**Standard-size hobby servo: product brief**

**Who it is for**
- Builders of model cars, boats, planes and small robots, who buy online and fit the servo themselves.
- It replaces a worn standard servo, so it must fit existing mounts, horns and receivers. A servo that doesn't fit comes back.

**What it must do**
- Stall torque 0.588 N m (6 kg cm) at 6 V.
- 60° in 0.16 s at 6 V, unloaded.
- Hold 1.2 kg hung from the horn's outermost hole, for a minute or two at a time.
- 180° of commanded travel for pulses of 700 to 2300 µs at 50 Hz, longer pulses turning it counterclockwise. It must not wind itself past its range.
- Free play at the horn: 1.5° at most.

**What it must fit**
- Panel opening 41.3 × 20.6 mm.
- Four mounting holes of 4.5 mm for the usual grommets, on 49 × 10 mm, open to the ends by 2.7 mm slots.
- Output axis square to the panel, on the long centreline, 10.2 mm from the middle of the holes toward the lead end.
- Output spline: 25 teeth, 5.9 mm.
- At most 30 mm below the panel's top face and 23 mm above it, horn and its screw included.
- Supply 4.8 to 6 V. Three-way plug at 2.54 mm pitch for 0.64 mm square pins; lead at least 250 mm.
- Two-arm horn in the pack, for 1.4 mm link wire: innermost hole at 8.5 mm or less, outermost at 15 mm or more.

**Conditions**
- Dry use, 0 to 40 °C, including damp summer air. No splash protection is asked for.
- Mass with horn and lead: 45 g at most.
- Posted in a padded bag: it must work after a 1 m drop in its pack.
- A 15 N pull on the lead must not reach the electrical joints.
- An owner who strips the gears must be able to replace them with a small cross-head screwdriver.

**Volume**
- 100,000 a year.

---

## What the brief fixes

The opening limits the body to about 20 mm in width, and that limits the last gear. I take a body of 40.8 × 20.1 mm, 0.25 mm clear of the opening on each side.

The load cases at the output are:

- **Stall:** 0.588 N m. With the link in an inner hole at 7.5 mm, the horn sees 0.588 / 0.0075 = 78 N sideways.
- **Working load:** 1.2 kg at 16.5 mm is 1.2 × 9.81 × 0.0165 = 0.19 N m, a third of stall.

Heights below are from the servo's underside. The panel's top face is at 27 mm.

## Four small reductions in a 20 mm wide box

A 17 mm motor fits between 1.1 mm walls with about 0.3 mm to spare on each side. It gives 3.3 mN m stalled and 18,000 rpm free at 6 V. Four spur meshes, 9:48, 10:50, 8:28 and 8:22, make 257:1.

- Torque: 3.3 × 257 × 0.75 efficiency = 0.64 N m, against 0.588 needed.
- Speed: 18,000 / 257 = 70 rpm, or 421°/s, against 375°/s needed.

| Choice | Taken | Alternative | Why it loses |
|---|---|---|---|
| Reduction | four meshes | three of 6.4:1 | An 8-tooth pinion needs a 51-tooth wheel. In the same 17.6 mm that is module 0.33 instead of 0.75, and root stress rises from 37 to about 84 MPa; nylon yields at 45 to 50 |
| Motor | upright | lying down | Its shaft would be square to the output, so one mesh becomes a crown gear that must be set for depth |
| Compound gears | nylon | brass | 1.4 g becomes about 10.5 g, and the servo 49 g against 45 |
| Output bearings | two ball bearings | plain bores | (150 + 130) N × 0.1 friction × 3 mm = 0.084 N m lost at stall, 14%, more than the motor's margin |

All axes stand in one line. The first and third gears share a pin at 11.4 mm from the output. The second gear turns on another pin 9 mm further on, almost above the motor. Its lower half is a hollow bell over the hood that covers the motor pinion, so both fit on nearly the same axis.

## Teeth that carry the stall

The last mesh carries 0.588 / 0.00836 = 70 N. With a 5.2 mm face and module 0.75, the load is 70 / (5.2 × 0.75) = 18 MPa, which the tooth form about doubles to 37 MPa. The earlier meshes are finer because their forces are lower.

Nylon grows in damp and warmth. Allowing 0.7% over the case, the 11.4 mm centres close by 0.08 mm. At the mesh's working pressure angle that takes 2 × tan 24.3° × 0.08 = 0.072 mm of the last mesh's 0.08 mm backlash. It still turns, but with only about 0.01 mm left.

The middle pin bends most. From the last mesh alone it sees 70 × 5.8 × 6.65 / 12.45 = 217 N mm, or about 655 MPa in a 1.5 mm pin; the other tooth forces raise it, to 900 at most. Both pins are therefore hardened steel, held at both ends.

## An output held inside and above its gear

The bearings are 6 × 10 × 3 mm, 9.3 mm apart. The horn's pull acts 7.45 mm above the upper one, which takes 78 × 16.75 / 9.3 = 141 N. With the gear force it is about 150 N, of a static 215.

The lower bearing sits inside the output gear, on a hollow post of the case. The potentiometer's shaft rises through that post into a slot in the gear. Feedback thus comes straight from the output, with no gear play between them.

A lug on the gear meets two posts in the top cover, 200° apart in travel. At stall they push with 0.588 / 0.0063 = 93 N.

## Pieces

Motor and gears need a floor between them and access from opposite ends, so the case has three pieces.

| Piece | Material | Process | What the process asks |
|---|---|---|---|
| Top cover, middle case, bottom cover | PA6-GF30 | injection moulding | 0.5° draft on the outer walls, which are 0.8 to 2 mm thick, parting on the seams |
| First, second, third and output gear | PA6 | injection moulding | three pin gates on each compound gear; ground cores for bores and seats |
| Motor pinion | brass C360 | turned, then hobbed | teeth run right through |
| Horn | acetal | injection moulding | parting under the arms |
| Strain relief | NBR rubber | compression moulding | a blade for the lead's slot |
| Label | PET film | die cutting | flat outline |
| Control board | FR4 | etched, reflowed | notches round the screw posts |

At 100,000 a year, moulds suit the case, the nylon gears and the horn. Motor, potentiometer, bearings, pins, screws and plug are bought.

## Electronics and lead

One board lies across the bottom. An analog controller compares the command pulse with the potentiometer and drives the motor through an H-bridge good for 4 A; the motor draws 1.25 A stalled. The motor's tags solder straight into the board, and three short folded wires go to the potentiometer. No wire crosses a moving joint.

The 300 mm lead leaves through a rubber strain relief, trapped when the case closes. For packing it winds twice round the body.

## Assembly and gear changes

1. Press the pins into the middle case; screw in the potentiometer from below.
2. Join motor, pinion, board and lead; solder the potentiometer's wires, push the group in and screw the motor down from above.
3. Drop on first gear, second gear, output gear with its bearing, then third gear. Grease them.
4. Fit the top cover with its bearing, the strain relief and the bottom cover, then four long screws from below.
5. Add label, horn and horn screw.

To change gears, the owner removes the horn and four screws, and the nylon gears lift out.

## Check against the brief

- **Stall torque:** 0.64 N m worked; the 75% efficiency is to be tested, with the missing thermal cut-out in circuit. Beside the motor's 6 / 1.25 = 4.8 Ω, 0.4 Ω in cut-out, H-bridge and lead together would leave 0.64 × 4.8 / 5.2 = 0.59 N m, which is no margin; beyond that the motor must be stronger.
- **Speed:** 421°/s worked against 375; to be tested.
- **Holding 1.2 kg:** the torque is there. The motor takes about 7.5 W × 0.19 / 0.588 = 2.4 W as heat in a closed case; two minutes are to be tested.
- **Commanded travel:** 180° worked. The potentiometer's 5 kΩ lie in series with 1.4 kΩ on 2.5 V, so its 220° span 2.5 × 5 / 6.4 = 1.953 V. The pulses span 1.6 V, which gives 1.6 × 220 / 1.953 = 180°; with 1.3 kΩ the 220° would span 1.98 V, and the travel would be 2.6° short. The stops lie beyond it, at ±100°, and keep the servo from winding on. Before release the travel must be measured with potentiometers from both ends of their tolerance, as their resistance shifts it too, and the series resistor matched to them.
- **Direction:** the motor's polarity is to be confirmed on the first board.
- **Play:** 0.08 mm at 8.36 mm is 0.55°; with the other meshes and running fits about 1°. To be tested.
- **Panel opening:** met, 40.8 × 20.1 mm. The rubber nose reaches 5.4 mm past the end, so that end goes in first, tilted.
- **Mounting holes, output axis, spline, plug:** met: 4.5 mm holes on 49 × 10 mm, 2.7 mm slots, axis 10.2 mm off the middle, 25 teeth on 5.9 mm, three ways at 2.54 mm.
- **Height:** met, 27 mm of 30 below the panel face and 20.1 mm of 23 above it, to the head of the horn screw.
- **Horn holes:** met, 1.5 mm across, at 7.5 to 16.5 mm, against 8.5 and 15.
- **Lead:** met, 300 mm against 250. The 15 N pull is to be tested, as the cores are held by 1.5 mm of squeezed rubber; if they slip, a clamp must be added inside the case.
- **Supply:** met. At 4.8 V the torque falls to about 0.51 N m.
- **Mass:** met, 40 g against 45.
- **Damp and heat:** the last mesh keeps only about 0.01 mm of backlash at the growth allowed for; running in damp air, at 0 and at 40 °C is to be tested. If it binds, the teeth must be thinned, within the 1.5° of play.
- **1 m drop:** to be tested.
- **Gear change:** met for the nylon gears with a cross-head screwdriver, provided that a spare output gear comes with its lower bearing pressed in. The brass pinion stays on the motor.
- **Volume:** not shown yet. The processes suit it, but cavities and cycle times are to be worked out.

Two weak spots I don't accept, as warm, damp nylon yields sooner:

- Nylon teeth see up to 39 MPa at stall, so warm ones have no reserve.
- With the link in the innermost hole, the output shaft sees about 45 MPa at stall, leaving the horn screw's help out. That is at nylon's yield.

Before release these gears need a stronger material or larger sections, worked out for damp air at 40 °C.

These I accept:

- The seams are not sealed.
- Gear bores have only 0.03 mm of play, and their cores must be tuned at first shots.

A third I don't accept: there is no current cut-out, so the servo must not be left stalled, yet a jammed linkage does just that, with 7.5 W in a closed case that can burn a hand. Before the servo is sold, the motor's circuit needs a self-resetting thermal cut-out of low resistance, tested with the horn jammed and with the two-minute hold at 40 °C; while it is open, the horn goes slack. Until then this need is missed, and the model has no cut-out. Its trip point and its place are still to be worked out by trial: it must carry the hold's pulses for two minutes, which heat it like a steady √(2.4 / 4.8) = 0.71 A, open at the stall's 1.25 A (1 A on 4.8 V) before the case can burn a hand, and stay well under 0.4 Ω.

design.py (build123d, millimetres) builds the pieces and their assembly, and ends with product, the parts list, where each made piece names the folder of its shop programs. Its other words: bodies: what moves as one, the first standing still; joins: how the copies of a body hold; joints: a tree, each at 0 in the pose drawn; stops: copies that meet at the end of a range; couples: gears, screws, belts and cables; cables: drawn only; order: each copy with the way it comes from, and how far; show: about six seconds of the product at work; yearly: how many are made in a year; spec: the ratings, loads, sizes and flows of such a product; drives: what moves each axis; tools: tool points with their payload. Part 1 of 2:

FILE: design.py
"""Standard-size analog servo, 6 kg cm: moulded case, four-stage nylon gear train, two ball bearings, two-arm horn.

The case pieces and the nylon gears are drawn about their own axes, at the heights they have in the closed servo.
"""

from collections import namedtuple
from math import acos, cos, hypot, pi, radians, sin, tan

from build123d import *


# Case, outside
LENGTH, WIDTH, HEIGHT, CORNER_R = 40.8, 20.1, 38.0, 1.0
DRAFT, RIB_DRAFT, EDGE_R, BLEND_R, LEAD_IN = 0.5, 1.0, 0.2, 0.3, 0.3
FOOT_Z, FOOT_INSET = 2.0, 1.2
LOWER_SEAM, SEAM, SHOULDER_Z, PLATFORM_Z = 5.7, 27.0, 35.6, 37.6
REBATE_W, REBATE_H = 0.35, 0.4
PLATFORM_R, PLATFORM_W, PLATFORM_END, PLATFORM_BLEND = 10.0, 17.8, 14.2, 2.0
FRAME_START, FRAME_RIM, RECESS_DEPTH = 1.5, 1.0, 0.3
BUMP_R, PAD_R, PAD_Z = 2.0, 6.3, 37.2
TOWER_STEPS = [(13.2, 38.9), (11.2, 39.4)]  # diameter, top
SHAFT_HOLE = 6.4
LABEL_T, LABEL_GAP, LABEL_R = 0.15, 0.2, 0.8

# Tabs: the standard servo mounting pattern, four holes on 49 x 10
TAB_SPAN, TAB_W, TAB_T, TAB_R = 54.6, 18.6, 2.4, 1.3
MOUNT_PITCH, MOUNT_HOLE, MOUNT_SLOT = (49.0, 10.0), 4.5, 2.7
GUSSET_W, GUSSET_H, GUSSET_END = 1.0, 1.7, 26.6

# Axes
OUT_X = -10.2
LAST_CENTRES, CENTRES, FIRST_CENTRES = 11.4, 9.0, 8.55  # from the middle pin to the output, the end pin and the motor
MID_X = OUT_X + LAST_CENTRES
END_X, MOTOR_X = MID_X + CENTRES, MID_X + FIRST_CENTRES
TRAVEL = 200  # between the stops; the controller commands 180 of it

# Case, inside
WALL, COVER_WALL, BOTTOM_END_WALL, INSIDE_R = 1.1, 1.0, 1.5, 0.3
LIP_T, LIP_H, LIP_PLAY, LIP_BREAK = 0.8, 0.8, 0.05, 8.4
SCREW_PITCH, HEAD_RECESS_R = (36.0, 15.0), 2.4
POST_R, SCREW_CLEARANCE, SCREW_PILOT = 2.0, 2.2, 1.6
DECK_Z, DECK_T = 22.6, 1.2
DECK_RIB_W, DECK_RIB_H = 0.9, 2.5
GEAR_ROOM_R, LUG_ROOM_R = 9.05, 8.6  # round the output gear, and over its lug
HOOD_R, HOOD_ROOF_Z, HOOD_T = 3.3, 24.7, 1.0
HOOD_WINDOW_R = 7.6  # about the middle pin, so that the first gear drops straight past hood and boss
THRUST_D = 3.6  # the bosses that the gears run against
TIP_ROOM_R = 7.6  # about the middle pin, where the third wheel's tips pass the end pin's boss
MOTOR_PAD_W, MOTOR_PAD_L = 3.6, 14.4
POST_SHOULDER_D, POST_BORE = 7.0, 3.3
BEARING_BOSS_D = 12.4
KEY_WALL_L, KEY_WALL_T, POT_BOSS_D = 6.0, 1.0, 3.6
RECESS_ROOF = 0.8  # over the heads of the case screws
STOP_T, STOP_START, STOP_END = 1.6, 5.4, 9.7
STOP_RIB, STOP_RIB_START = (1.2, 2.0), 6.5

# Meshes from the motor on, 257:1 in all. Pairs are (pinion, wheel); shift, addendum and root clearance in modules, backlash in mm
# At stall the nylon roots see 19, 34, 39 and 37 MPa with one pair of teeth in contact, against a yield of 45 to 50 in room air.
# Backlash and root clearance give the nylon room to swell in damp and warmth. With the running fits they leave about 1 degree of play at the horn.
Mesh = namedtuple("Mesh", "module pressure_angle teeth shift addendum clearance backlash wheel_thinning", defaults=[0])
MESH_1 = Mesh(0.3, 20, (9, 48), (0.35, -0.35), (1.0, 0.9), (0.35, 0.4), 0.04, wheel_thinning=0.04)  # more backlash, for the play of the motor's pilot
MESH_2 = Mesh(0.3, 20, (10, 50), (0.3, -0.3), (1.0, 0.9), (0.35, 0.25), 0.055)
MESH_3 = Mesh(0.5, 22.5, (8, 28), (0.25, -0.25), (0.95, 0.9), (0.3, 0.2), 0.065)
MESH_4 = Mesh(0.75, 22.5, (8, 22), (0.3, -0.09), (0.94, 0.85), (0.3, 0.2), 0.08)
ROOT_ROUND = 0.4  # in modules
END_FLOAT, GEAR_GAP = 0.15, 0.3  # of the output shaft, and between faces that pass each other
GEAR_FLOAT = 0.25  # of the compound gears on their pins, with room for the nylon to swell
GEAR_BORE = 1.53  # runs greased on its pin; ground cores, tuned at first shots
# Bottom and top of each ring of teeth
WHEEL_1, PINION_1 = (22.9, 23.9), (23.9, 26.1)
WHEEL_2, PINION_2 = (24.2, 25.8), (31.3, 35.1)
WHEEL_3, PINION_3 = (31.6, 35.1), (26.1, 31.6)
WHEEL_4 = (26.1, 31.3)
BELL_D, BELL_WALL, BELL_HUB_Z = 9.6, 1.0, 28.2
DISH_D, DISH_HUB_D, DISH_DEPTH = 8.2, 4.0, 1.5  # cored web of the third gear
GATES, GATE_R, DIMPLE_D, DIMPLE_DEPTH = 3, 5.2, 1.2, 0.3  # the compound gears' gate scars lie sunk, off the thrust faces
LUG_W, LUG_R, LUG_H = 3.0, 7.2, 2.6
PINION_Z, PINION_L, PINION_BORE = 22.2, 2.2, 1.15

# Gear pins, pressed into the deck and steadied by the top cover; hardened, as the middle one sees 900 MPa at stall
PIN_D, PIN_GRIP = 1.5, 0.015  # a light press; the blind holes keep them captive
MID_PIN_Z, MID_PIN_L = 21.3, 15.5
END_PIN_Z, END_PIN_L = 25.7, 11

# Two ball bearings MR106ZZ: bore, outside, width. Each is pressed in by its outer ring and slides on to its journal.
# At stall, with the link in the horn's inner hole, they carry 130 and 150 N of their static 215
BEARING, UPPER_BEARING_Z, LOWER_BEARING_Z = (6, 10, 3), WHEEL_3[1] + GEAR_GAP, WHEEL_4[0]
RING_T, RING_RELIEF = 0.6, 0.15
SEAT_GRIP, SEAT_PLAY = 0.02, 0.02  # on the diameter, of pressed and of sliding seats; ground cores, tuned at first shots
CRUSH_RIBS, CRUSH_R, CRUSH_GRIP = 12, 0.3, 0.1  # ribs in the bearings' pockets, and their interference on the diameter
POST_TOP = LOWER_BEARING_Z + BEARING[2] - RING_RELIEF

# Output spline: the 25-tooth standard of 5.9
SPLINE_TEETH, SPLINE_D, SPLINE_ROOT_D = 25, 5.9, 5.4
SPLINE_GRIP = 0.04  # on the diameter: the horn pushes on tight
SPLINE_Z, SHAFT_TOP, SPLINE_CHAMFER = 39.6, 43.8, 0.5
HORN_PILOT, HORN_PILOT_Z = 2.4, 33.9

# Horn, heights from the underside of its hub
HORN_Z, HORN_ANGLE, HORN_H, ARM_T = 39.9, 45, 5.7, 2.5
HUB_D, LOBE_R, LOBE_BLEND = 8.4, 6.0, 4.0
ARM_ROOT_W, ARM_TIP_R, ARM_TIP_X = 10.2, 2.5, 17.1
HORN_HOLE, HORN_HOLE_FIRST, HORN_HOLE_PITCH, HORN_HOLES = 1.5, 7.5, 3.0, 4
GROOVE_D, GROOVE_DEPTH, COLLAR_H = 8.8, 1.2, 0.3
COLLAR_D, COLLAR_BORE = 7.5, 5.9  # a wall of 0.8, so that it fills
HORN_RIBS, HORN_RIB_W = 8, 0.5
HORN_WEB, HORN_SCREW_HOLE = 0.8, 3.2
HORN_SOCKET = SHAFT_TOP - HORN_Z
HORN_REACH = HORN_HOLE_FIRST + (HORN_HOLES - 1) * HORN_HOLE_PITCH

# Screws: diameter, length, head diameter, head height
CASE_SCREW = (2, 32, 3.8, 1.66)  # 2.5 diameters of full thread in the top cover
HORN_SCREW = (3, 10, 5.7, 2.5)
MOTOR_SCREW = (1.6, 4, 3.2, 1.3)
POT_SCREW = (1.7, 5, 3.2, 1.41)

# Motor, heights from its front face
MOTOR_Z, MOTOR_D, MOTOR_L, MOTOR_SHAFT = 20.7, 17.0, 17.0, 1.2
MOTOR_CAP_T = 1.0  # of its length is the nylon brush cap, which keeps the can off the board's copper
MOTOR_BOSS, MOTOR_TAIL = (4.5, 1.2), (5.0, 1.5)
MOTOR_SCREW_Y, MOTOR_THREAD_L, MOTOR_SCREW_HOLE = 5.0, 2.7, 1.8
HOOD_BORE = MOTOR_BOSS[0] + 2 * SEAT_PLAY
TAG_Y, TAG_W, TAG_T = 6.0, 1.2, 0.3
ARMATURE_D, ARMATURE_L, MOTOR_END_T = 12.0, 10.0, 3.1

# Potentiometer, screwed to the case by its two ears and wired to the board
POT_Z, POT_W, POT_H, POT_PLAY = 21.2, 11.0, 5.0, 0.05
POT_SCREW_PITCH, POT_PILOT, POT_PILOT_DEPTH = 14.2, 1.4, 4.7
EAR_W, EAR_T, EAR_HOLE = 3.2, 0.8, 1.9
EAR_Z = POT_Z - POT_H + EAR_T
POT_SCREW_PLACES = [(OUT_X + side * POT_SCREW_PITCH / 2, 0) for side in (1, -1)]
POT_SHAFT, POT_FLATS, POT_FLATS_Z, POT_SHAFT_TOP = 3.0, 1.8, 28.9, 32.6
FLAT_RIB_PITCH, FLAT_GRIP = 1.6, 0.04  # the ribs take up the play on the flats, and slide along them with the end float
POT_LUG_Y, POT_LUG_PITCH, POT_LUG_W, POT_LUG_L = -4.8, 2.5, 0.7, 2.0
WIRE_D, WIRE_LOOP_Y = 0.7, -1.0  # the wires fold about this line as the board goes in

# Control board: the controller stands on its top, the small parts face the bottom cover
BOARD_Z, BOARD_T, BOARD_W, BOARD_X = MOTOR_Z - MOTOR_L, 0.8, 15.6, (-17.6, 15.0)
BOARD_NOTCH_R, BOARD_CORNER_R, BOARD_TAIL_HOLE = 2.3, 0.5, 5.4
TAG_HOLE, WIRE_HOLE, CORE_HOLE, CHIP_HOLE, LEAD_OUT = 1.5, 0.7, 0.8, 0.8, 1.0
CORE_AT, CORE_HOLE_PITCH, WIRE_HOLE_Y = (-10.9, -0.9), 1.8, -6.2
CHIP_AT, CHIP_PINS, CHIP_PITCH, CHIP_ROWS = (-8.1, 3.9), 14, 1.27, 2.54  # the ZIP-14 package

# Strain relief: widths and heights about the lead
LEAD_Z, CORE_D = 4.3, 1.2
RELIEF_FLANGE, RELIEF_FLANGE_T = (7.2, 3.7), 0.9
RELIEF_NOSE, RELIEF_TIP, RELIEF_L = (6.4, 3.2), (5.4, 2.9), 5.4
RELIEF_NECK, RELIEF_SLOT = (5.6, 3.2), (3 * CORE_D, CORE_D)
RELIEF_SQUEEZE = 0.4  # the closed case squeezes the neck's rubber by a fifth, onto the lead
NOTCH = (RELIEF_NECK[0], RELIEF_NECK[1] - RELIEF_SQUEEZE)

# Plug: JR pattern, three sockets at 2.54 for 0.64 square pins
PLUG_L, PLUG_W, PLUG_T, PLUG_BACK_L, PLUG_BACK_T, PLUG_KEY = 14.1, 7.9, 2.6, 5.0, 2.9, 0.5
PLUG_PITCH, PLUG_CELL, PLUG_MOUTH, PLUG_PIN_HOLE, PLUG_FRONT = 2.54, 1.8, 1.7, 0.9, 0.7
PLUG_WINDOW_X, PLUG_WINDOW_L, LATCH_L, LATCH_SLIT, PLUG_DIMPLE = 9.4, 1.6, 3.0, 0.25, 0.5
CONTACT_W, CONTACT_BOX_L, CONTACT_START, CONTACT_PIN = 1.6, 4.6, 3.0, 0.64
PLUG_AT, PLUG_TURN, PLUG_LEAN = (-16.7, -20.9, 4.1), -6, 6


def level(z):
    return Plane.XY.offset(z)


def upright(x):
    return Axis((x, 0, 0), (0, 0, 1))


def lean(height, angle=DRAFT):
    return height * tan(radians(angle))


def outline(z, inset=0.0, posts=None):
    """The case's plan at height z, drawn in by inset; posts is the radius of the four corner posts that stay."""
    inset += lean(abs(z - LOWER_SEAM))
    with BuildSketch(level(z)) as plan:
        RectangleRounded(LENGTH - 2 * inset, WIDTH - 2 * inset, max(CORNER_R - inset, EDGE_R))
        if posts:
            add(corners(0, posts), mode=Mode.SUBTRACT)
    return plan.sketch


def corners(z, radius):
    """Four blocks that fill the corners, rounded about the case screws."""
    side = WIDTH / 2
    with BuildSketch(level(z)) as plan:
        with GridLocations(SCREW_PITCH[0] + side - 2 * radius, SCREW_PITCH[1] + side - 2 * radius, 2, 2):
            RectangleRounded(side, side, radius)
    return plan.sketch


def disc(z, d, x=0.0):
    with BuildSketch(level(z)) as plan:
        with Locations((x, 0)):
            Circle(d / 2)
    return plan.sketch


def strip(z, x0, x1, width, radius=EDGE_R):
    with BuildSketch(level(z)) as plan:
        with Locations(((x0 + x1) / 2, 0)):
            RectangleRounded(x1 - x0, width, radius)
    return plan.sketch


def section(points, x=0.0):
    """Half a section, as (radius, z), about an upright axis at x."""
    with BuildSketch(Plane.XZ) as half:
        with BuildLine():
            Polyline([(x + r, z) for r, z in points], close=True)
        make_face()
    return half.sketch


def socket(d, mouth, floor, x=0.0, lead=LEAD_IN, draft=0):
    """Half section of a blind hole with a lead-in at its mouth."""
    way = 1 if floor > mouth else -1
    return section([(0, mouth), (d / 2 + lead, mouth), (d / 2, mouth + way * lead), (d / 2 - lean(abs(floor - mouth), draft), floor), (0, floor)], x)


def polar(r, angle):
    return r * cos(angle), r * sin(angle)


def teeth(z, mesh, member):
    """The pinion (member 0) or wheel (1) of a mesh: involute, with round roots. On +x the pinion has a tooth, the wheel a gap."""
    module, count, shift = mesh.module, mesh.teeth[member], mesh.shift[member]
    alpha, pitch_r = radians(mesh.pressure_angle), module * count / 2
    base_r, tip_r = pitch_r * cos(alpha), pitch_r + module * (mesh.addendum[member] + shift)
    root_r = pitch_r - module * (mesh.addendum[1 - member] + mesh.clearance[member] - shift)
    foot_r, step = root_r + module * ROOT_ROUND, 2 * pi / count
    thinning = mesh.backlash / 2 + member * mesh.wheel_thinning

    def half_angle(r):
        roll = acos(base_r / max(r, base_r))
        return (pi / 2 + 2 * shift * tan(alpha) - thinning / module) / count + tan(alpha) - alpha - tan(roll) + roll

    radii = [foot_r + (tip_r - foot_r) * k / 7 for k in range(8)]
    with BuildSketch(level(z)) as gear:
        with BuildLine():
            for k in range(count):
                at = (k + member / 2) * step
                rising = [polar(r, at - half_angle(r)) for r in radii]
                falling = [polar(r, at + half_angle(r)) for r in radii]
                Spline(rising)
                ThreePointArc(rising[-1], polar(tip_r, at), falling[-1])
                Spline(falling[::-1])
                ThreePointArc(falling[0], polar(root_r, at + step / 2), polar(foot_r, at + step - half_angle(foot_r)))
        make_face()
    return gear.sketch


def pinion(z, mesh):
    return teeth(z, mesh, 0)


def wheel(z, mesh):
    return teeth(z, mesh, 1)


def spline(z, grip=0.0, turn=0.0):
    step = 2 * pi / SPLINE_TEETH
    tooth = [(SPLINE_ROOT_D, -0.4), (SPLINE_D, -0.12), (SPLINE_D, 0.12), (SPLINE_ROOT_D, 0.4)]
    with BuildSketch(level(z)) as plan:
        Polygon([polar((d - grip) / 2, radians(turn) + (k + share) * step) for k in range(SPLINE_TEETH) for d, share in tooth], align=None)
    return plan.sketch


def cap(plan, height, radius=EDGE_R, draft=DRAFT):
    """A drafted step or room with the edge of its far end rounded."""
    with BuildPart() as step:
        extrude(plan, height, taper=draft)
        fillet(step.faces().sort_by(Axis.Z)[-1 if height > 0 else 0].edges(), radius)
    return step.part


def blend(plans, z, within):
    """The fillet round the foot of drafted steps where they rise from the level z, as far as it lies within a plan."""
    height = z + 2 * BLEND_R - within.bounding_box().min.Z
    with BuildPart() as foot:
        for plan in plans:
            extrude(plan, height, taper=DRAFT)
        extrude(strip(z, -LENGTH, LENGTH, LENGTH), -BLEND_R)
        ground = max(foot.faces().filter_by_position(Axis.Z, z - EDGE_R / 2, z + EDGE_R / 2), key=lambda face: face.area)
        fillet(ground.inner_wires()[0].edges(), BLEND_R)
        extrude(within, 2 * height, mode=Mode.INTERSECT)
    return foot.part


def room(mouth, floor, wall, draft=DRAFT):
    """A hollow of the case between its four corner posts, with its inside corners rounded."""
    depth = abs(floor - mouth)
    with BuildPart() as hollow:
        extrude(outline(mouth, wall, POST_R), depth, taper=draft)
        rising = [edge for edge in hollow.edges() if abs(edge.center().Z - mouth - depth / 2) < INSIDE_R]
        fillet([edge for edge in rising if abs(edge.center().X) > SCREW_PITCH[0] / 2 + EDGE_R or abs(edge.center().Y) > SCREW_PITCH[1] / 2 + EDGE_R], 1.5 * INSIDE_R)
        fillet(hollow.faces().sort_by(Axis.Z)[-1].edges(), INSIDE_R)
        if floor < mouth:
            mirror(about=level(mouth), mode=Mode.REPLACE)
    return hollow.part


def crush_ribs(z, across, grip=CRUSH_GRIP, count=CRUSH_RIBS, pitch=0.0, x=0.0):
    """Ribs in a pocket that grip a part of this size; with a pitch, they stand in pairs on flat faces."""
    with BuildSketch(level(z)) as plan:
        with Locations((x, 0)):
            with PolarLocations((across - grip) / 2 + CRUSH_R, count):
                with GridLocations(0, pitch, 1, 2 if pitch else 1):
                    Circle(CRUSH_R)
    return plan.sketch


def lips(z, inset, breaks):
    """A rim on the seam at z that enters the next piece, with a lead-in; it is broken at the corner posts and by breaks (x, length, width)."""
    inset += lean(abs(z - LOWER_SEAM))
    with BuildPart() as rim:
        with BuildSketch(level(z)):
            Rectangle(LENGTH - 2 * inset, WIDTH - 2 * inset)
        extrude(amount=LIP_H)
        chamfer(rim.faces().sort_by(Axis.Z)[-1].edges(), LEAD_IN)
        with BuildSketch(level(z)):
            Rectangle(LENGTH - 2 * (inset + LIP_T), WIDTH - 2 * (inset + LIP_T))
            add(corners(0, POST_R + 2 * LIP_PLAY))
            for x, length, width in breaks:
                add(strip(0, x - length / 2, x + length / 2, width))
        extrude(amount=LIP_H, mode=Mode.SUBTRACT)
    return rim.part


def make_top_cover():
    rebate_z, tab_z = SHOULDER_Z - REBATE_H, SEAM + TAB_T
    root_z = rebate_z - REBATE_H
    ceiling, roof = SHOULDER_Z - WALL, PLATFORM_Z - WALL
    with BuildSketch(level(root_z)) as platform:
        with Locations((OUT_X, 0)):
            Circle(PLATFORM_R)
        add(strip(0, OUT_X, PLATFORM_END, PLATFORM_W, 2 * EDGE_R))
        fillet(platform.vertices().filter_by_position(Axis.X, OUT_X, OUT_X + PLATFORM_R), PLATFORM_BLEND)
    with BuildSketch(level(root_z)) as frame:
        add(strip(0, FRAME_START, PLATFORM_END, PLATFORM_W, 2 * EDGE_R))
        with Locations((MID_X, 0)):
            Circle(BUMP_R)
        fillet(frame.vertices().filter_by_position(Axis.Y, -BUMP_R, BUMP_R).filter_by_position(Axis.X, MID_X, PLATFORM_END), 2 * EDGE_R)
    with BuildSketch(level(SEAM)) as tabs:
        RectangleRounded(TAB_SPAN, TAB_W, TAB_R)
        with GridLocations(*MOUNT_PITCH, 2, 2):
            Circle(MOUNT_HOLE / 2, mode=Mode.SUBTRACT)
        with GridLocations(TAB_SPAN, MOUNT_PITCH[1], 2, 2):
            Rectangle(TAB_SPAN - MOUNT_PITCH[0], MOUNT_SLOT, mode=Mode.SUBTRACT)
        fillet([v for v in tabs.vertices() if abs(abs(abs(v.Y) - MOUNT_PITCH[1] / 2) - MOUNT_SLOT / 2) < 0.01], 1.5 * EDGE_R)
    with BuildPart() as gussets:
        with BuildSketch(Plane.XZ):
            root_x = LENGTH / 2 - lean(tab_z - LOWER_SEAM) - EDGE_R
            half = [(GUSSET_END, SEAM + TAB_T / 2), (GUSSET_END, tab_z - EDGE_R / 4), (root_x, tab_z + GUSSET_H)]
            Polygon(half + [(-x, z) for x, z in half[::-1]], align=None)
        extrude(amount=GUSSET_W / 2, both=True)
        fillet([edge for edge in gussets.edges() if edge.center().Z > tab_z and edge.length > GUSSET_W + EDGE_R], EDGE_R)
    pad = disc(root_z, 2 * PAD_R, END_X)
    margin = lean(SHOULDER_Z - LOWER_SEAM) + REBATE_W + 1.1 * EDGE_R
    flat = strip(root_z, margin - LENGTH / 2, LENGTH / 2 - margin, WIDTH - 2 * margin, CORNER_R)

    with BuildPart() as cover:
        # Skin
        add(cap(platform.sketch, PLATFORM_Z - root_z))
        extrude(outline(SEAM), HEIGHT - SEAM, taper=DRAFT, mode=Mode.INTERSECT)
        add(cap(outline(SEAM), rebate_z - SEAM))
        add(cap(outline(root_z, REBATE_W), SHOULDER_Z - root_z))
        add(cap(frame.sketch, HEIGHT - root_z))
        add(cap(pad, PAD_Z - root_z))
        add(blend([platform.sketch, pad], SHOULDER_Z, flat))
        for d, top in TOWER_STEPS:
            add(cap(disc(roof, d, OUT_X), top - roof))
        add(blend([disc(roof, TOWER_STEPS[0][0], OUT_X)], PLATFORM_Z, disc(roof, 2 * LUG_ROOM_R, OUT_X)))
        extrude(strip(HEIGHT, FRAME_START + FRAME_RIM, PLATFORM_END - FRAME_RIM, PLATFORM_W - 2 * FRAME_RIM), -RECESS_DEPTH, mode=Mode.SUBTRACT)
        add(cap(tabs.sketch, TAB_T, 0.75 * EDGE_R, 0))
        add(blend([outline(SEAM)], tab_z, strip(SEAM, -LENGTH / 2 - 2 * BLEND_R, LENGTH / 2 + 2 * BLEND_R, TAB_W - 2 * EDGE_R)))
        add(gussets.part)

        # Gear room
        add(room(SEAM, ceiling, COVER_WALL), mode=Mode.SUBTRACT)
        add(cap(disc(SEAM, 2 * GEAR_ROOM_R, OUT_X), WHEEL_4[1] + END_FLOAT + GEAR_GAP + INSIDE_R - SEAM, INSIDE_R), mode=Mode.SUBTRACT)
        with BuildSketch(level(ceiling - INSIDE_R)):
            with Locations((OUT_X, 0)):
                Circle(LUG_ROOM_R)
            add(strip(0, OUT_X, PLATFORM_END - WALL, PLATFORM_W - 2 * WALL, 2 * INSIDE_R))
        extrude(amount=roof - ceiling + INSIDE_R, mode=Mode.SUBTRACT)
        fillet(cover.faces().filter_by(Plane.XY).filter_by_position(Axis.Z, roof - EDGE_R, roof + EDGE_R).edges(), INSIDE_R)
        add(cap(disc(ceiling, 2 * (PAD_R - WALL), END_X), PAD_Z - WALL - ceiling, INSIDE_R), mode=Mode.SUBTRACT)

        # Ribbed pocket of the upper bearing; its shoulder bears on the outer ring only
        _, outside, width = BEARING
        seat_z = UPPER_BEARING_Z + width
        extrude(disc(UPPER_BEARING_Z, BEARING_BOSS_D, OUT_X), roof - UPPER_BEARING_Z)
        revolve(socket(outside - SEAT_GRIP, UPPER_BEARING_Z, seat_z, OUT_X), upright(OUT_X), mode=Mode.SUBTRACT)
        extrude(crush_ribs(seat_z, outside, x=OUT_X), LEAD_IN - width)
        extrude(disc(seat_z, outside - 2 * RING_T, OUT_X), RING_RELIEF, mode=Mode.SUBTRACT)
        extrude(disc(seat_z, SHAFT_HOLE, OUT_X), TOWER_STEPS[-1][1] - seat_z, mode=Mode.SUBTRACT)

        # Bosses that take the pins and limit the gears' end float
        for x, gear_top, pin_top in ((MID_X, WHEEL_3[1], MID_PIN_Z + MID_PIN_L), (END_X, PINION_2[1], END_PIN_Z + END_PIN_L)):
            face = gear_top + GEAR_FLOAT
            extrude(disc(face, THRUST_D, x), roof - face)
            revolve(socket(PIN_D + SEAT_PLAY, face, pin_top + END_FLOAT, x), upright(x), mode=Mode.SUBTRACT)

        # Step in the end pin's boss, which clears the third wheel's tips at the top of their float
        with BuildSketch(level(WHEEL_3[1] + GEAR_FLOAT)):
            with Locations((MID_X, 0)):
                Circle(TIP_ROOM_R)
            add(disc(0, 2 * THRUST_D, END_X), mode=Mode.INTERSECT)
        extrude(amount=GEAR_GAP, mode=Mode.SUBTRACT)

        # Stop posts for the output gear's lug, tied to the wall and backed by a rib
        stop_z = WHEEL_4[1] + GEAR_GAP
        for reach, top in ((LUG_ROOM_R + EDGE_R, roof), (STOP_END, ceiling + INSIDE_R)):
            with BuildSketch(level(stop_z)):
                for side in (1, -1):
                    with Locations(Location((OUT_X, 0), side * (180 - TRAVEL / 2))):
                        with Locations((STOP_START, -side * (LUG_W + STOP_T) / 2)):
                            Rectangle(reach - STOP_START, STOP_T, align=(Align.MIN, Align.CENTER))
                        with Locations((STOP_RIB_START, -side * (LUG_W / 2 + STOP_T + STOP_RIB[1] / 2))):
                            Rectangle(*STOP_RIB, align=(Align.MIN, Align.CENTER))
            extrude(amount=top - stop_z, taper=-DRAFT)

        # Pilot holes of the case screws
        with Locations(Plane(origin=(0, 0, SEAM), z_dir=(0, 0, -1), x_dir=(1, 0, 0))):
            with GridLocations(*SCREW_PITCH, 2, 2):
                CounterSinkHole(SCREW_PILOT / 2, SCREW_PILOT / 2 + LEAD_IN, ceiling - SEAM, 90)
    return cover.part


def make_middle_case():
    under, rim = DECK_Z - DECK_T, COVER_WALL + LIP_PLAY + LIP_T
    with BuildPart() as hood:  # stands over the motor pinion, open toward the first gear, and carries the end pin
        extrude(disc(DECK_Z, 2 * HOOD_R, END_X), HOOD_ROOF_Z + HOOD_T - DECK_Z, taper=RIB_DRAFT)
        extrude(disc(HOOD_ROOF_Z, THRUST_D, END_X), BELL_HUB_Z - HOOD_ROOF_Z, taper=DRAFT)
        extrude(disc(DECK_Z, 2 * HOOD_WINDOW_R, MID_X), BELL_HUB_Z - DECK_Z, taper=-DRAFT, mode=Mode.SUBTRACT)
    with BuildPart() as nest:  # two walls and two bosses key the potentiometer; the bosses take the screws through its ears
        with BuildSketch(level(under)):
            with Locations((OUT_X, 0)):
                SlotCenterToCenter(POT_SCREW_PITCH, POT_BOSS_D)
                Rectangle(LENGTH / 2 + OUT_X - WALL / 2, POT_BOSS_D, align=(Align.MAX, Align.CENTER))
                Rectangle(KEY_WALL_L, POT_W + POT_PLAY + 2 * KEY_WALL_T)
        extrude(amount=EAR_Z - under, taper=DRAFT)
        for z, depth, taper in ((under, EAR_Z - under, -DRAFT), (EAR_Z + LEAD_IN, -LEAD_IN, -45)):
            with BuildSketch(level(z)):
                with Locations((OUT_X, 0)):
                    Rectangle(POT_W + POT_PLAY, POT_W + POT_PLAY)
            extrude(amount=depth, taper=taper, mode=Mode.SUBTRACT)

    with BuildPart() as case:
        extrude(outline(LOWER_SEAM), SEAM - LOWER_SEAM, taper=DRAFT)

        # Motor room below the deck, gear tray above it
        add(room(LOWER_SEAM, under, WALL), mode=Mode.SUBTRACT)
        add(room(SEAM, DECK_Z, rim), mode=Mode.SUBTRACT)
        extrude(disc(SEAM, 2 * GEAR_ROOM_R, OUT_X), WHEEL_4[0] - 2 * GEAR_GAP - SEAM, mode=Mode.SUBTRACT)

        # Lips that locate the top cover, broken where the output gear comes near the walls
        add(lips(SEAM, COVER_WALL + LIP_PLAY, [(OUT_X, LIP_BREAK + 2 * EDGE_R, WIDTH), (OUT_X, WIDTH, LIP_BREAK)]))

        # Cross-shaped pad for the motor's face, and the potentiometer's nest
        with BuildSketch(level(MOTOR_Z)):
            with Locations((MOTOR_X, 0)):
                Circle(HOOD_R)
                SlotOverall(MOTOR_PAD_L, MOTOR_PAD_W, rotation=90)
            add(strip(0, MID_X - MOTOR_PAD_W / 2, MOTOR_X + MOTOR_PAD_L / 2, MOTOR_PAD_W, CORNER_R))
        extrude(amount=under - MOTOR_Z)
        add(nest.part)
        for x, _ in POT_SCREW_PLACES:
            revolve(socket(POT_PILOT, EAR_Z, EAR_Z + POT_PILOT_DEPTH, x), upright(x), mode=Mode.SUBTRACT)

        # Hollow post on to which the lower bearing slides, ribbed to the walls
        seat_r, shoulder_r = (BEARING[0] - SEAT_PLAY) / 2, POST_SHOULDER_D / 2
        with Locations((OUT_X, 0, DECK_Z)):
            Box(DECK_RIB_W, WIDTH - 2 * WALL, DECK_RIB_H, align=(Align.CENTER, Align.CENTER, Align.MIN))
            Box(LENGTH / 2 + OUT_X - WALL, DECK_RIB_W, DECK_RIB_H, align=(Align.MAX, Align.CENTER, Align.MIN))
        revolve(section([(0, DECK_Z), (shoulder_r + lean(LOWER_BEARING_Z - DECK_Z), DECK_Z), (shoulder_r, LOWER_BEARING_Z), (seat_r, LOWER_BEARING_Z),
                         (seat_r, POST_TOP - LEAD_IN), (seat_r - LEAD_IN, POST_TOP), (0, POST_TOP)], OUT_X), upright(OUT_X))
        revolve(socket(POST_BORE + 2 * lean(POST_TOP - under), under, POST_TOP, OUT_X, draft=DRAFT), upright(OUT_X), mode=Mode.SUBTRACT)

        # Hood, motor pilot and pin seats
        add(hood.part)
        revolve(socket(HOOD_BORE, MOTOR_Z, HOOD_ROOF_Z, MOTOR_X, draft=DRAFT), upright(MOTOR_X), mode=Mode.SUBTRACT)
        extrude(disc(DECK_Z, THRUST_D, MID_X), WHEEL_1[0] - DECK_Z)
        for x, mouth, floor in ((MID_X, WHEEL_1[0], MID_PIN_Z), (END_X, BELL_HUB_Z, END_PIN_Z)):
            revolve(socket(PIN_D - PIN_GRIP, mouth, floor, x), upright(x), mode=Mode.SUBTRACT)

        # Screw holes
        with Locations((MOTOR_X, MOTOR_SCREW_Y, DECK_Z), (MOTOR_X, -MOTOR_SCREW_Y, DECK_Z)):
            Hole(MOTOR_SCREW_HOLE / 2, DECK_Z - MOTOR_Z)
        reach = (SEAM - LOWER_SEAM) / 2
        with BuildSketch(level(LOWER_SEAM + reach)) as waist:
            with GridLocations(*SCREW_PITCH, 2, 2):
                Circle(SCREW_CLEARANCE / 2)
        extrude(waist.sketch, reach, both=True, taper=-DRAFT, mode=Mode.SUBTRACT)
    return case.part


def make_bottom_cover():
    side_wall = WALL + LIP_PLAY + LIP_T
    room_l, room_w = LENGTH - 2 * BOTTOM_END_WALL, WIDTH - 2 * side_wall
    step_z = FOOT_Z + RECESS_ROOF
    with BuildPart() as cover:
        extrude(outline(LOWER_SEAM), FOOT_Z - LOWER_SEAM, taper=DRAFT)
        loft([outline(FOOT_Z), Pos(0, 0, -FOOT_Z) * outline(FOOT_Z, FOOT_INSET)])
        extrude(corners(0, HEAD_RECESS_R), FOOT_Z, mode=Mode.SUBTRACT)

        # Room for the board's parts, stepped over the screw recesses; the steps back the board's free end
        with BuildSketch(level(step_z)):
            Rectangle(room_l, room_w)
            add(corners(0, POST_R), mode=Mode.SUBTRACT)
        extrude(amount=LOWER_SEAM - step_z, mode=Mode.SUBTRACT)
        with BuildSketch(level(WALL)):
            Rectangle(room_l - FOOT_INSET / 2, room_w)
            add(corners(0, HEAD_RECESS_R + RECESS_ROOF), mode=Mode.SUBTRACT)
        extrude(amount=step_z - WALL, mode=Mode.SUBTRACT)
        fillet(cover.faces().filter_by(Plane.XY).filter_by_position(Axis.Z, WALL - EDGE_R, WALL + EDGE_R).edges(), INSIDE_R)

        # Lips that locate the middle case, broken where the motor comes near the wall
        add(lips(LOWER_SEAM, WALL + LIP_PLAY, [(MOTOR_X, LIP_BREAK, WIDTH), (0, LENGTH, SCREW_PITCH[1])]))
        extrude(disc(LOWER_SEAM, MOTOR_D + 2 * EDGE_R, MOTOR_X), BOARD_Z - EDGE_R - LOWER_SEAM, mode=Mode.SUBTRACT)

        # Notch for the strain relief, room for its inner flange, and screw holes
        with Locations((-room_l / 2, 0, LEAD_Z)):
            Box(RELIEF_FLANGE_T, *(size + 2 * EDGE_R for size in RELIEF_FLANGE), align=(Align.MIN, Align.CENTER, Align.CENTER), mode=Mode.SUBTRACT)
        with Locations((-LENGTH / 2, 0, LOWER_SEAM)):
            Box(4 * BOTTOM_END_WALL, *NOTCH, align=(Align.CENTER, Align.CENTER, Align.MAX), mode=Mode.SUBTRACT)
        with Locations(level(LOWER_SEAM)):
            with GridLocations(*SCREW_PITCH, 2, 2):
                Hole(SCREW_CLEARANCE / 2, LOWER_SEAM - FOOT_Z)
    return cover.part


def running_bore(bottom, top):
    """Half section of a gear's running bore, with a lead-in where it drops on to its pin."""
    return socket(GEAR_BORE, bottom, top)


def gate_dimples(z):
    with BuildSketch(level(z)) as plan:
        with PolarLocations(GATE_R, GATES):
            Circle(DIMPLE_D / 2)
    return plan.sketch


def make_first_gear():
    with BuildPart() as gear:
        extrude(wheel(WHEEL_1[0], MESH_1), WHEEL_1[1] - WHEEL_1[0])
        extrude(pinion(PINION_1[0], MESH_2), PINION_1[1] - PINION_1[0])
        extrude(gate_dimples(WHEEL_1[0]), DIMPLE_DEPTH, mode=Mode.SUBTRACT)
        revolve(running_bore(WHEEL_1[0], PINION_1[1]), Axis.Z, mode=Mode.SUBTRACT)
    return gear.part


def make_second_gear():
    hollow_top = PINION_2[0] - BELL_WALL
    with BuildPart() as gear:
        extrude(wheel(WHEEL_2[0], MESH_2), WHEEL_2[1] - WHEEL_2[0])
        extrude(disc(WHEEL_2[1], BELL_D), PINION_2[0] - WHEEL_2[1], taper=RIB_DRAFT)
        fillet(gear.faces().sort_by(Axis.Z)[-1].edges(), INSIDE_R)
        extrude(gate_dimples(WHEEL_2[0]), DIMPLE_DEPTH, mode=Mode.SUBTRACT)
        extrude(pinion(PINION_2[0], MESH_3), PINION_2[1] - PINION_2[0])
        # The bell stands over the motor pinion's hood, and its hub runs on the end pin's boss
        add(cap(disc(WHEEL_2[0], BELL_D - 2 * BELL_WALL), hollow_top - WHEEL_2[0], INSIDE_R, RIB_DRAFT), mode=Mode.SUBTRACT)
        extrude(disc(BELL_HUB_Z, THRUST_D), hollow_top - BELL_HUB_Z, taper=-DRAFT)
        revolve(running_bore(BELL_HUB_Z, PINION_2[1]), Axis.Z, mode=Mode.SUBTRACT)
    return gear.part


def make_third_gear():
    with BuildPart() as gear:
        extrude(pinion(PINION_3[0], MESH_4), PINION_3[1] - PINION_3[0])
        extrude(wheel(WHEEL_3[0], MESH_3), WHEEL_3[1] - WHEEL_3[0])
        with BuildSketch(level(WHEEL_3[1])):
            Circle(DISH_D / 2)
            Circle(DISH_HUB_D / 2, mode=Mode.SUBTRACT)
        extrude(amount=-DISH_DEPTH, mode=Mode.SUBTRACT)
        fillet(gear.edges(Select.LAST).filter_by(GeomType.CIRCLE).group_by(Axis.Z)[0], INSIDE_R)
        extrude(gate_dimples(WHEEL_3[1]), -DIMPLE_DEPTH, mode=Mode.SUBTRACT)
        revolve(running_bore(PINION_3[0], WHEEL_3[1]), Axis.Z, mode=Mode.SUBTRACT)
    return gear.part


def make_output_gear():
    bottom, top = WHEEL_4
    bore, outside, width = BEARING
    seat_r, shoulder_r, spline_r = (bore - SEAT_PLAY) / 2, bore / 2 + RING_T, SPLINE_D / 2
    shoulder_z, floor = UPPER_BEARING_Z - END_FLOAT, bottom + width
    with BuildPart() as gear:
        extrude(wheel(bottom, MESH_4), top - bottom)
        # Shaft, over which the upper bearing slides with the top cover
        revolve(section([(0, top), (shoulder_r + lean(shoulder_z - top, RIB_DRAFT), top), (shoulder_r, shoulder_z), (seat_r, shoulder_z),
                         (seat_r, UPPER_BEARING_Z + width), (spline_r + SEAT_PLAY, SPLINE_Z), (0, SPLINE_Z)]), Axis.Z)
        extrude(spline(SPLINE_Z, 0, HORN_ANGLE), SHAFT_TOP - SPLINE_Z, taper=DRAFT)
        revolve(section([(spline_r - SPLINE_CHAMFER, SHAFT_TOP), (spline_r, SHAFT_TOP), (spline_r, SHAFT_TOP - 2 * SPLINE_CHAMFER)]), Axis.Z, mode=Mode.SUBTRACT)
        # Stop lug, midway between the posts
        with Locations((0, 0, top)):
            Box(LUG_R, LUG_W, LUG_H, align=(Align.MAX, Align.CENTER, Align.MIN))
        # Ribbed pocket of the lower bearing
        revolve(socket(outside - SEAT_GRIP, bottom, floor), Axis.Z, mode=Mode.SUBTRACT)
        extrude(crush_ribs(floor, outside), LEAD_IN - width)
        extrude(disc(floor, outside - 2 * RING_T), RING_RELIEF, mode=Mode.SUBTRACT)
        # Slot that holds the potentiometer's flats without backlash, with its lead-in, and the pilot hole of the horn screw
        mouth, slot_top = floor + RING_RELIEF, POT_SHAFT_TOP + GEAR_GAP
        for z, depth, taper in ((slot_top, mouth - slot_top, 0), (mouth + LEAD_IN, -LEAD_IN, -45)):
            with BuildSketch(level(z)):
                RectangleRounded(POT_FLATS + 2 * POT_PLAY, POT_SHAFT + 2 * EDGE_R, EDGE_R)
            extrude(amount=depth, taper=taper, mode=Mode.SUBTRACT)
        extrude(crush_ribs(slot_top, POT_FLATS, FLAT_GRIP, 2, FLAT_RIB_PITCH), mouth + LEAD_IN - slot_top)
        revolve(socket(HORN_PILOT, SHAFT_TOP, HORN_PILOT_Z, draft=DRAFT), Axis.Z, mode=Mode.SUBTRACT)
    return gear.part


def make_motor_pinion():
    with BuildPart() as gear:
        extrude(pinion(0, MESH_1), PINION_L)
        revolve(socket(PINION_BORE, 0, PINION_L, lead=LEAD_IN / 2), Axis.Z, mode=Mode.SUBTRACT)
    return gear.part


def make_horn():
    arm_z, floor_z = HORN_H - ARM_T, HORN_H - GROOVE_DEPTH
    # The arm's edge runs from its root width at the axis to a tangent on its round tip
    slant = hypot(ARM_TIP_X, ARM_ROOT_W / 2)
    touch_x, touch_y = polar(ARM_TIP_R, acos(-ARM_TIP_X / slant) - acos(ARM_TIP_R / slant))
    with BuildPart() as horn:
        with BuildSketch(level(arm_z)) as arms:
            with BuildLine():
                for side in (1, -1):
                    upper, lower = (side * (ARM_TIP_X + touch_x), touch_y), (side * (ARM_TIP_X + touch_x), -touch_y)
                    Line((0, ARM_ROOT_W / 2), upper)
                    ThreePointArc(upper, (side * (ARM_TIP_X + ARM_TIP_R), 0), lower)
                    Line(lower, (0, -ARM_ROOT_W / 2))
            make_face()
            Circle(LOBE_R)
            fillet(arms.vertices().filter_by_position(Axis.X, -LOBE_R, LOBE_R), LOBE_BLEND)
        extrude(amount=ARM_T)
        fillet(horn.faces().sort_by(Axis.Z)[-1].edges(), EDGE_R)
        extrude(disc(arm_z, HUB_D), -arm_z, taper=DRAFT)
        fillet(horn.edges(Select.LAST).filter_by(GeomType.CIRCLE), INSIDE_R)
        # Ribbed groove round the collar that guards the screw's head
        extrude(disc(floor_z, GROOVE_D), GROOVE_DEPTH, mode=Mode.SUBTRACT)
        with BuildSketch(level(floor_z)):
            with PolarLocations((GROOVE_D + COLLAR_D) / 4, HORN_RIBS):
                Rectangle(GROOVE_D - COLLAR_D, HORN_RIB_W)
        extrude(amount=GROOVE_DEPTH)
        extrude(disc(floor_z, COLLAR_D), GROOVE_DEPTH + COLLAR_H)
        extrude(disc(HORN_SOCKET + HORN_WEB, COLLAR_BORE), ARM_T, mode=Mode.SUBTRACT)
        fillet(horn.faces().sort_by(Axis.Z)[-1].edges(), 0.75 * EDGE_R)
        # Splined socket with a lead-in, and the holes
        extrude(spline(0, SPLINE_GRIP), HORN_SOCKET, taper=DRAFT, mode=Mode.SUBTRACT)
        revolve(section([(0, 0), (SPLINE_D / 2 + EDGE_R, 0), (SPLINE_ROOT_D / 2 - EDGE_R / 2, SPLINE_CHAMFER), (0, SPLINE_CHAMFER)]), Axis.Z, mode=Mode.SUBTRACT)
        Hole(HORN_SCREW_HOLE / 2)
        with Locations([(side * (HORN_HOLE_FIRST + k * HORN_HOLE_PITCH), 0) for side in (1, -1) for k in range(HORN_HOLES)]):
            Hole(HORN_HOLE / 2)
    return horn.part


def make_strain_relief():
    """Along x, the case's outer face at x = 0 and the nose toward -x."""
    with BuildPart() as relief:
        for x in (-RELIEF_FLANGE_T, BOTTOM_END_WALL):
            with BuildSketch(Plane.YZ.offset(x)):
                RectangleRounded(*RELIEF_FLANGE, LEAD_IN)
            extrude(amount=RELIEF_FLANGE_T)
        with BuildSketch(Plane.YZ):
            Rectangle(*RELIEF_NECK)
        extrude(amount=BOTTOM_END_WALL)
        for x, size in ((-RELIEF_FLANGE_T, RELIEF_NOSE), (-RELIEF_L, RELIEF_TIP)):
            with BuildSketch(Plane.YZ.offset(x)):
                RectangleRounded(*size, 2 * LEAD_IN)
        loft()
        with BuildSketch(Plane.YZ):
            SlotOverall(*RELIEF_SLOT)
        extrude(amount=RELIEF_L, both=True, mode=Mode.SUBTRACT)
    return relief.part

LABEL_SIZE = (PLATFORM_END - FRAME_START - 2 * (FRAME_RIM + LABEL_GAP), PLATFORM_W - 2 * (FRAME_RIM + LABEL_GAP))


def make_label():
    with BuildPart() as label:
        with BuildSketch():
            RectangleRounded(*LABEL_SIZE, LABEL_R)
        extrude(amount=LABEL_T)
    return label.part


# Holes of the board, as they lie in the servo
TAG_PLACES = [(MOTOR_X, side * TAG_Y) for side in (1, -1)]
WIRE_PLACES = [(OUT_X + k * POT_LUG_PITCH, WIRE_HOLE_Y) for k in (-1, 0, 1)]  # 2.5 V (the track's counterclockwise end), wiper, end resistor
CORE_PLACES = [(CORE_AT[0], CORE_AT[1] + k * CORE_HOLE_PITCH) for k in (1, 0, -1)]  # ground, supply, signal
CHIP_PLACES = [(CHIP_AT[0] + (k - (CHIP_PINS - 1) / 2) * CHIP_PITCH, CHIP_AT[1] + (k % 2 - 0.5) * CHIP_ROWS) for k in range(CHIP_PINS)]


def board_outline():
    with BuildSketch() as plan:
        with Locations((sum(BOARD_X) / 2, 0)):
            Rectangle(BOARD_X[1] - BOARD_X[0], BOARD_W)
        add(corners(0, BOARD_NOTCH_R), mode=Mode.SUBTRACT)
        fillet(plan.vertices().group_by(Axis.X)[0] + plan.vertices().group_by(Axis.X)[-1], BOARD_CORNER_R)
        with Locations((MOTOR_X, 0)):
            Circle(BOARD_TAIL_HOLE / 2, mode=Mode.SUBTRACT)
    return plan.sketch


def make_control_board():
    """The small parts' side up; it is turned over about x when it is fitted."""
    with BuildPart() as board:
        extrude(board_outline(), BOARD_T)
        for places, d in ((TAG_PLACES, TAG_HOLE), (WIRE_PLACES, WIRE_HOLE), (CORE_PLACES, CORE_HOLE), (CHIP_PLACES, CHIP_HOLE)):
            with Locations([(x, -y) for x, y in places]):
                Hole(d / 2)
    return board.part


def motor_tags(z):
    with BuildSketch(level(z)) as plan:
        with GridLocations(0, 2 * TAG_Y, 1, 2):
            Rectangle(TAG_W, TAG_T)
    return plan.sketch


def make_motor():
    """The can, with its magnets, brushes and tags."""
    (boss_d, boss_h), can_l = MOTOR_BOSS, MOTOR_L - MOTOR_CAP_T
    with BuildPart() as motor:
        extrude(disc(0, MOTOR_D), -can_l)
        fillet(motor.faces().sort_by(Axis.Z)[-1].edges(), 2 * LEAD_IN)
        extrude(disc(0, boss_d), boss_h)
        chamfer(motor.faces().sort_by(Axis.Z)[-1].edges(), LEAD_IN)
        extrude(disc(-MOTOR_END_T, ARMATURE_D + 2 * LEAD_IN), 2 * MOTOR_END_T - MOTOR_L, mode=Mode.SUBTRACT)
        Hole(MOTOR_SHAFT / 2 + SEAT_PLAY)
        with GridLocations(0, 2 * MOTOR_SCREW_Y, 1, 2):
            Hole(MOTOR_SCREW[0] / 2, MOTOR_THREAD_L)
        extrude(motor_tags(-can_l), -(MOTOR_CAP_T + BOARD_T + LEAD_OUT))
    return motor.part


def make_motor_brush_cap():
    tail_d, tail_h = MOTOR_TAIL
    with BuildPart() as brush_cap:
        extrude(disc(-MOTOR_L, MOTOR_D), MOTOR_CAP_T)
        extrude(disc(-MOTOR_L, tail_d), -tail_h)
        chamfer(brush_cap.faces().sort_by(Axis.Z)[0].edges(), LEAD_IN)
        extrude(disc(-MOTOR_L, MOTOR_SHAFT + 2 * SEAT_PLAY), MOTOR_CAP_T, mode=Mode.SUBTRACT)
        extrude(motor_tags(-MOTOR_L), MOTOR_CAP_T, mode=Mode.SUBTRACT)
    return brush_cap.part


def make_motor_rotor():
    with BuildPart() as rotor:
        extrude(disc(-MOTOR_L, MOTOR_SHAFT), MOTOR_L + PINION_Z + PINION_L - MOTOR_Z)
        chamfer(rotor.faces().sort_by(Axis.Z)[-1].edges(), LEAD_IN / 2)
        extrude(disc(-(MOTOR_L + ARMATURE_L) / 2, ARMATURE_D), ARMATURE_L)
    return rotor.part


def make_potentiometer():
    with BuildPart() as pot:
        with BuildSketch():
            RectangleRounded(POT_W, POT_W, CORNER_R)
        extrude(amount=-POT_H)
        chamfer(pot.faces().sort_by(Axis.Z)[-1].edges(), LEAD_IN)
        Hole((POT_SHAFT + POT_PLAY) / 2, POT_H - WALL)
        with BuildSketch(level(-POT_H)):
            SlotCenterToCenter(POT_SCREW_PITCH, EAR_W)
            with GridLocations(POT_SCREW_PITCH, 0, 2, 1):
                Circle(EAR_HOLE / 2, mode=Mode.SUBTRACT)
        extrude(amount=EAR_T)
        with BuildSketch(level(-POT_H)):
            with Locations([(x - OUT_X, POT_LUG_Y) for x, _ in WIRE_PLACES]):
                Rectangle(POT_LUG_W, TAG_T)
        extrude(amount=-POT_LUG_L)
    return pot.part


def make_potentiometer_shaft():
    top = POT_SHAFT_TOP - POT_Z
    with BuildPart() as shaft:
        extrude(disc(WALL - POT_H, POT_SHAFT), top + POT_H - WALL)
        with Locations(level(POT_FLATS_Z - POT_Z)):
            with GridLocations(POT_FLATS + POT_SHAFT, 0, 2, 1):
                Box(POT_SHAFT, POT_SHAFT, top, align=(Align.CENTER, Align.CENTER, Align.MIN), mode=Mode.SUBTRACT)
        chamfer(shaft.faces().sort_by(Axis.Z)[-1].edges(), LEAD_IN)
    return shaft.part


def make_inner_ring(bore, outside, width):
    with BuildPart() as ring:
        extrude(disc(0, bore + 2 * RING_T), width)
        Hole(bore / 2)
    return ring.part


def make_outer_ring(bore, outside, width):
    """With its balls and shields."""
    inside, race, r, edge = bore / 2 + RING_T + SEAT_PLAY, outside / 2 - RING_T, outside / 2, RING_RELIEF
    with BuildPart() as ring:
        revolve(section([(inside, edge), (race, edge), (race, 0), (r - edge, 0), (r, edge), (r, width - edge), (r - edge, width),
                         (race, width), (race, width - edge), (inside, width - edge)]), Axis.Z)
    return ring.part


def make_pin(length):
    with BuildPart() as pin:
        extrude(disc(0, PIN_D), length)
        chamfer(pin.edges().filter_by(GeomType.CIRCLE), PIN_D / 10)
    return pin.part


def make_screw(d, length, head_d, head_h, pointed=True):
    """A pan head screw with a cross recess; the pointed ones form their own thread."""
    tip_r, tip_l = (0.1 * d, 0.8 * d) if pointed else (0.38 * d, 0.12 * d)
    crown, rim_z, floor_z = 0.1 * head_d, 0.65 * head_h, 0.15 * head_h
    with BuildPart() as screw:
        with BuildSketch(Plane.XZ):
            with BuildLine():
                Polyline((crown, head_h), (0, head_h), (0, -length), (tip_r, -length), (d / 2, tip_l - length), (d / 2, 0), (head_d / 2, 0), (head_d / 2, rim_z))
                TangentArc((crown, head_h), (head_d / 2, rim_z), tangent=(1, 0))
            make_face()
        revolve(axis=Axis.Z)
        for turn in (0, 90):
            with BuildSketch(Plane.XZ.rotated((0, 0, turn))):
                Polygon((-0.25 * head_d, head_h), (-0.12 * head_d, floor_z), (0.12 * head_d, floor_z), (0.25 * head_d, head_h), align=None)
            extrude(amount=0.075 * head_d, both=True, mode=Mode.SUBTRACT)
    return screw.part


def make_plug_housing():
    """Along x from its back, standing on edge, the latches toward +y."""
    ways = [(0, k * PLUG_PITCH) for k in (-1, 0, 1)]
    with BuildPart() as plug:
        with BuildSketch(Plane.YZ) as front:
            Rectangle(PLUG_T, PLUG_W - LEAD_IN)
            chamfer(front.vertices().group_by(Axis.X)[0], PLUG_KEY)
        extrude(amount=PLUG_L)
        with Locations((0, PLUG_T / 2, 0)):
            Box(PLUG_BACK_L, PLUG_BACK_T, PLUG_W, align=(Align.MIN, Align.MAX, Align.CENTER))
        for x, side, depth, taper in ((0, PLUG_CELL, PLUG_L - PLUG_FRONT, 0), (0, PLUG_PIN_HOLE, PLUG_L, 0), (PLUG_L, PLUG_MOUTH, -PLUG_KEY, 40)):
            with BuildSketch(Plane.YZ.offset(x)):
                with Locations(ways):
                    Rectangle(side, side)
            extrude(amount=depth, taper=taper, mode=Mode.SUBTRACT)
        with BuildSketch(Plane.XZ):
            with Locations([(PLUG_WINDOW_X, z) for _, z in ways]):
                Rectangle(PLUG_WINDOW_L + 2 * LATCH_L, PLUG_CELL)
                with Locations((-PLUG_WINDOW_L / 2, 0)):
                    Rectangle(LATCH_L, PLUG_CELL - 2 * LATCH_SLIT, align=(Align.MAX, Align.CENTER), mode=Mode.SUBTRACT)
                with Locations((PLUG_WINDOW_L / 2, 0)):
                    Rectangle(LATCH_L, PLUG_CELL, align=(Align.MIN, Align.CENTER), mode=Mode.SUBTRACT)
        extrude(amount=-PLUG_T, mode=Mode.SUBTRACT)
        with BuildSketch(Plane.XZ.offset(PLUG_BACK_T - PLUG_T / 2)):
            with Locations((PLUG_BACK_L / 2, 0)):
                Circle(PLUG_DIMPLE / 2)
        extrude(amount=-EDGE_R, mode=Mode.SUBTRACT)
    return plug.part


def make_socket_contact():
    box_x = PLUG_L - PLUG_FRONT - CONTACT_BOX_L
    with BuildPart() as contact:
        with BuildSketch(Plane.YZ.offset(box_x)):
            Rectangle(PLUG_CELL, PLUG_CELL)
        extrude(amount=CONTACT_BOX_L)
        with BuildSketch(Plane.YZ.offset(box_x + WALL)):
            Rectangle(CONTACT_PIN, CONTACT_PIN)
        extrude(amount=CONTACT_BOX_L, mode=Mode.SUBTRACT)
        with BuildSketch(Plane.YZ.offset(CONTACT_START)):
            Circle(CONTACT_W / 2)
            Circle(CORE_D / 2, mode=Mode.SUBTRACT)
        extrude(amount=box_x - CONTACT_START)
    return contact.part


PLUG = Location(PLUG_AT, (0, 0, PLUG_TURN)) * Rot(PLUG_LEAN, 0, 0)
SCREW_PLACES = [(sx * SCREW_PITCH[0] / 2, sy * SCREW_PITCH[1] / 2) for sx, sy in ((1, 1), (-1, -1), (1, -1), (-1, 1))]

# The lead's middle core from the strain relief on, wound twice round the case: x, y, z, and the ribbon's tilt from flat
LEAD_WAY = [
    (-28.8, -1.2, 4.4, 55), (-29.6, -4.5, 4.9, 85), (-26.6, -7.6, 6.4, 90), (-21.6, -10.9, 8.0, 90), (-14.2, -13.0, 7.2, 90),
    (-2, -13.7, 5.9, 90), (11, -13.2, 5.5, 90), (18.8, -11.8, 5.5, 90), (22.6, -8.4, 5.5, 90), (23.8, -1.2, 5.5, 90),
    (22.7, 7.6, 5.5, 90), (20.6, 10.6, 5.3, 90), (16, 11.3, 4.8, 90), (0, 11.0, 2.6, 90), (-15, 11.9, 1.9, 90), (-20.6, 10.7, 1.9, 90),
    (-22.8, 6.6, 1.7, 65), (-23.2, 0, 1.35, 35), (-22.2, -7.4, 1.7, 60), (-20.2, -11.0, 1.9, 90), (-16.2, -13.1, 1.9, 90),
    (-10.3, -14.8, 1.9, 90), (3.9, -16.0, 1.9, 90), (12, -15.3, 1.9, 90), (20.1, -11.8, 1.9, 90), (24.6, -2.0, 1.9, 90),
    (23.9, 8.6, 2.2, 90), (18, 13.1, 3.8, 90), (0, 12.6, 8.0, 90), (-15, 12.2, 11.3, 90), (-20.6, 10.7, 12.0, 90), (-22.8, 6.0, 12.3, 90),
    (-23.4, -1.5, 12.4, 90), (-24.7, -9.1, 11.4, 90), (-23.9, -14.2, 9.0, 90), (-21.4, -18.2, 5.8, 90),
]


def core(side):
    """Points and headings of one core, from its hole in the board to its contact: side 1 is ground, 0 supply, -1 signal."""
    inlet, outlet = -LENGTH / 2 + BOTTOM_END_WALL + RELIEF_FLANGE_T, -LENGTH / 2 - RELIEF_L
    pad = (*CORE_PLACES[1 - side], BOARD_Z + CORE_D / 2)
    inside = [(at, (-1, 0, 0)) for at in (pad, (inlet, side * CORE_D, LEAD_Z), (outlet, side * CORE_D, LEAD_Z))]
    into_plug = tuple(Vector(1, 0, 0).rotate(Axis.Z, PLUG_TURN))
    ends = [(tuple((PLUG * Pos(x, 0, side * PLUG_PITCH)).position), into_plug) for x in (0, CONTACT_START + LATCH_L)]
    middle = [Vector(outlet, 0, LEAD_Z), *(Vector(row[:3]) for row in LEAD_WAY), Vector(PLUG_AT)]
    outside = []
    for before, at, after, (*_, tilt) in zip(middle, middle[1:], middle[2:], LEAD_WAY):
        back, ahead = at - before, after - at
        heading = (back.normalized() * ahead.length + ahead.normalized() * back.length).normalized()
        right = heading.cross(Vector(0, 0, 1)).normalized()
        across = right * cos(radians(tilt)) + right.cross(heading) * sin(radians(tilt))
        outside.append((tuple(at + across * side * CORE_D), tuple(heading)))
    return [["case", [round(v, 2) for v in at], [round(v, 3) for v in heading]] for at, heading in inside + outside + ends]


def pot_wire(x):
    """Points and headings of one wire, from its lug to its hole; the fold is slack enough to solder it with the board outside the case."""
    top = POT_Z - POT_H - POT_LUG_L
    r = (top - BOARD_Z) / 4
    down, out, back = (0, 0, -1), (0, 1, 0), (0, -1, 0)
    way = [(POT_LUG_Y, top, down), (POT_LUG_Y + r, top - r, out), (WIRE_LOOP_Y, top - r, out), (WIRE_LOOP_Y + r, top - 2 * r, down),
           (WIRE_LOOP_Y, BOARD_Z + r, back), (WIRE_HOLE_Y + r, BOARD_Z + r, back), (WIRE_HOLE_Y, BOARD_Z, down)]
    return [["case", [round(v, 2) for v in (x, y, z)], list(heading)] for y, z, heading in way]
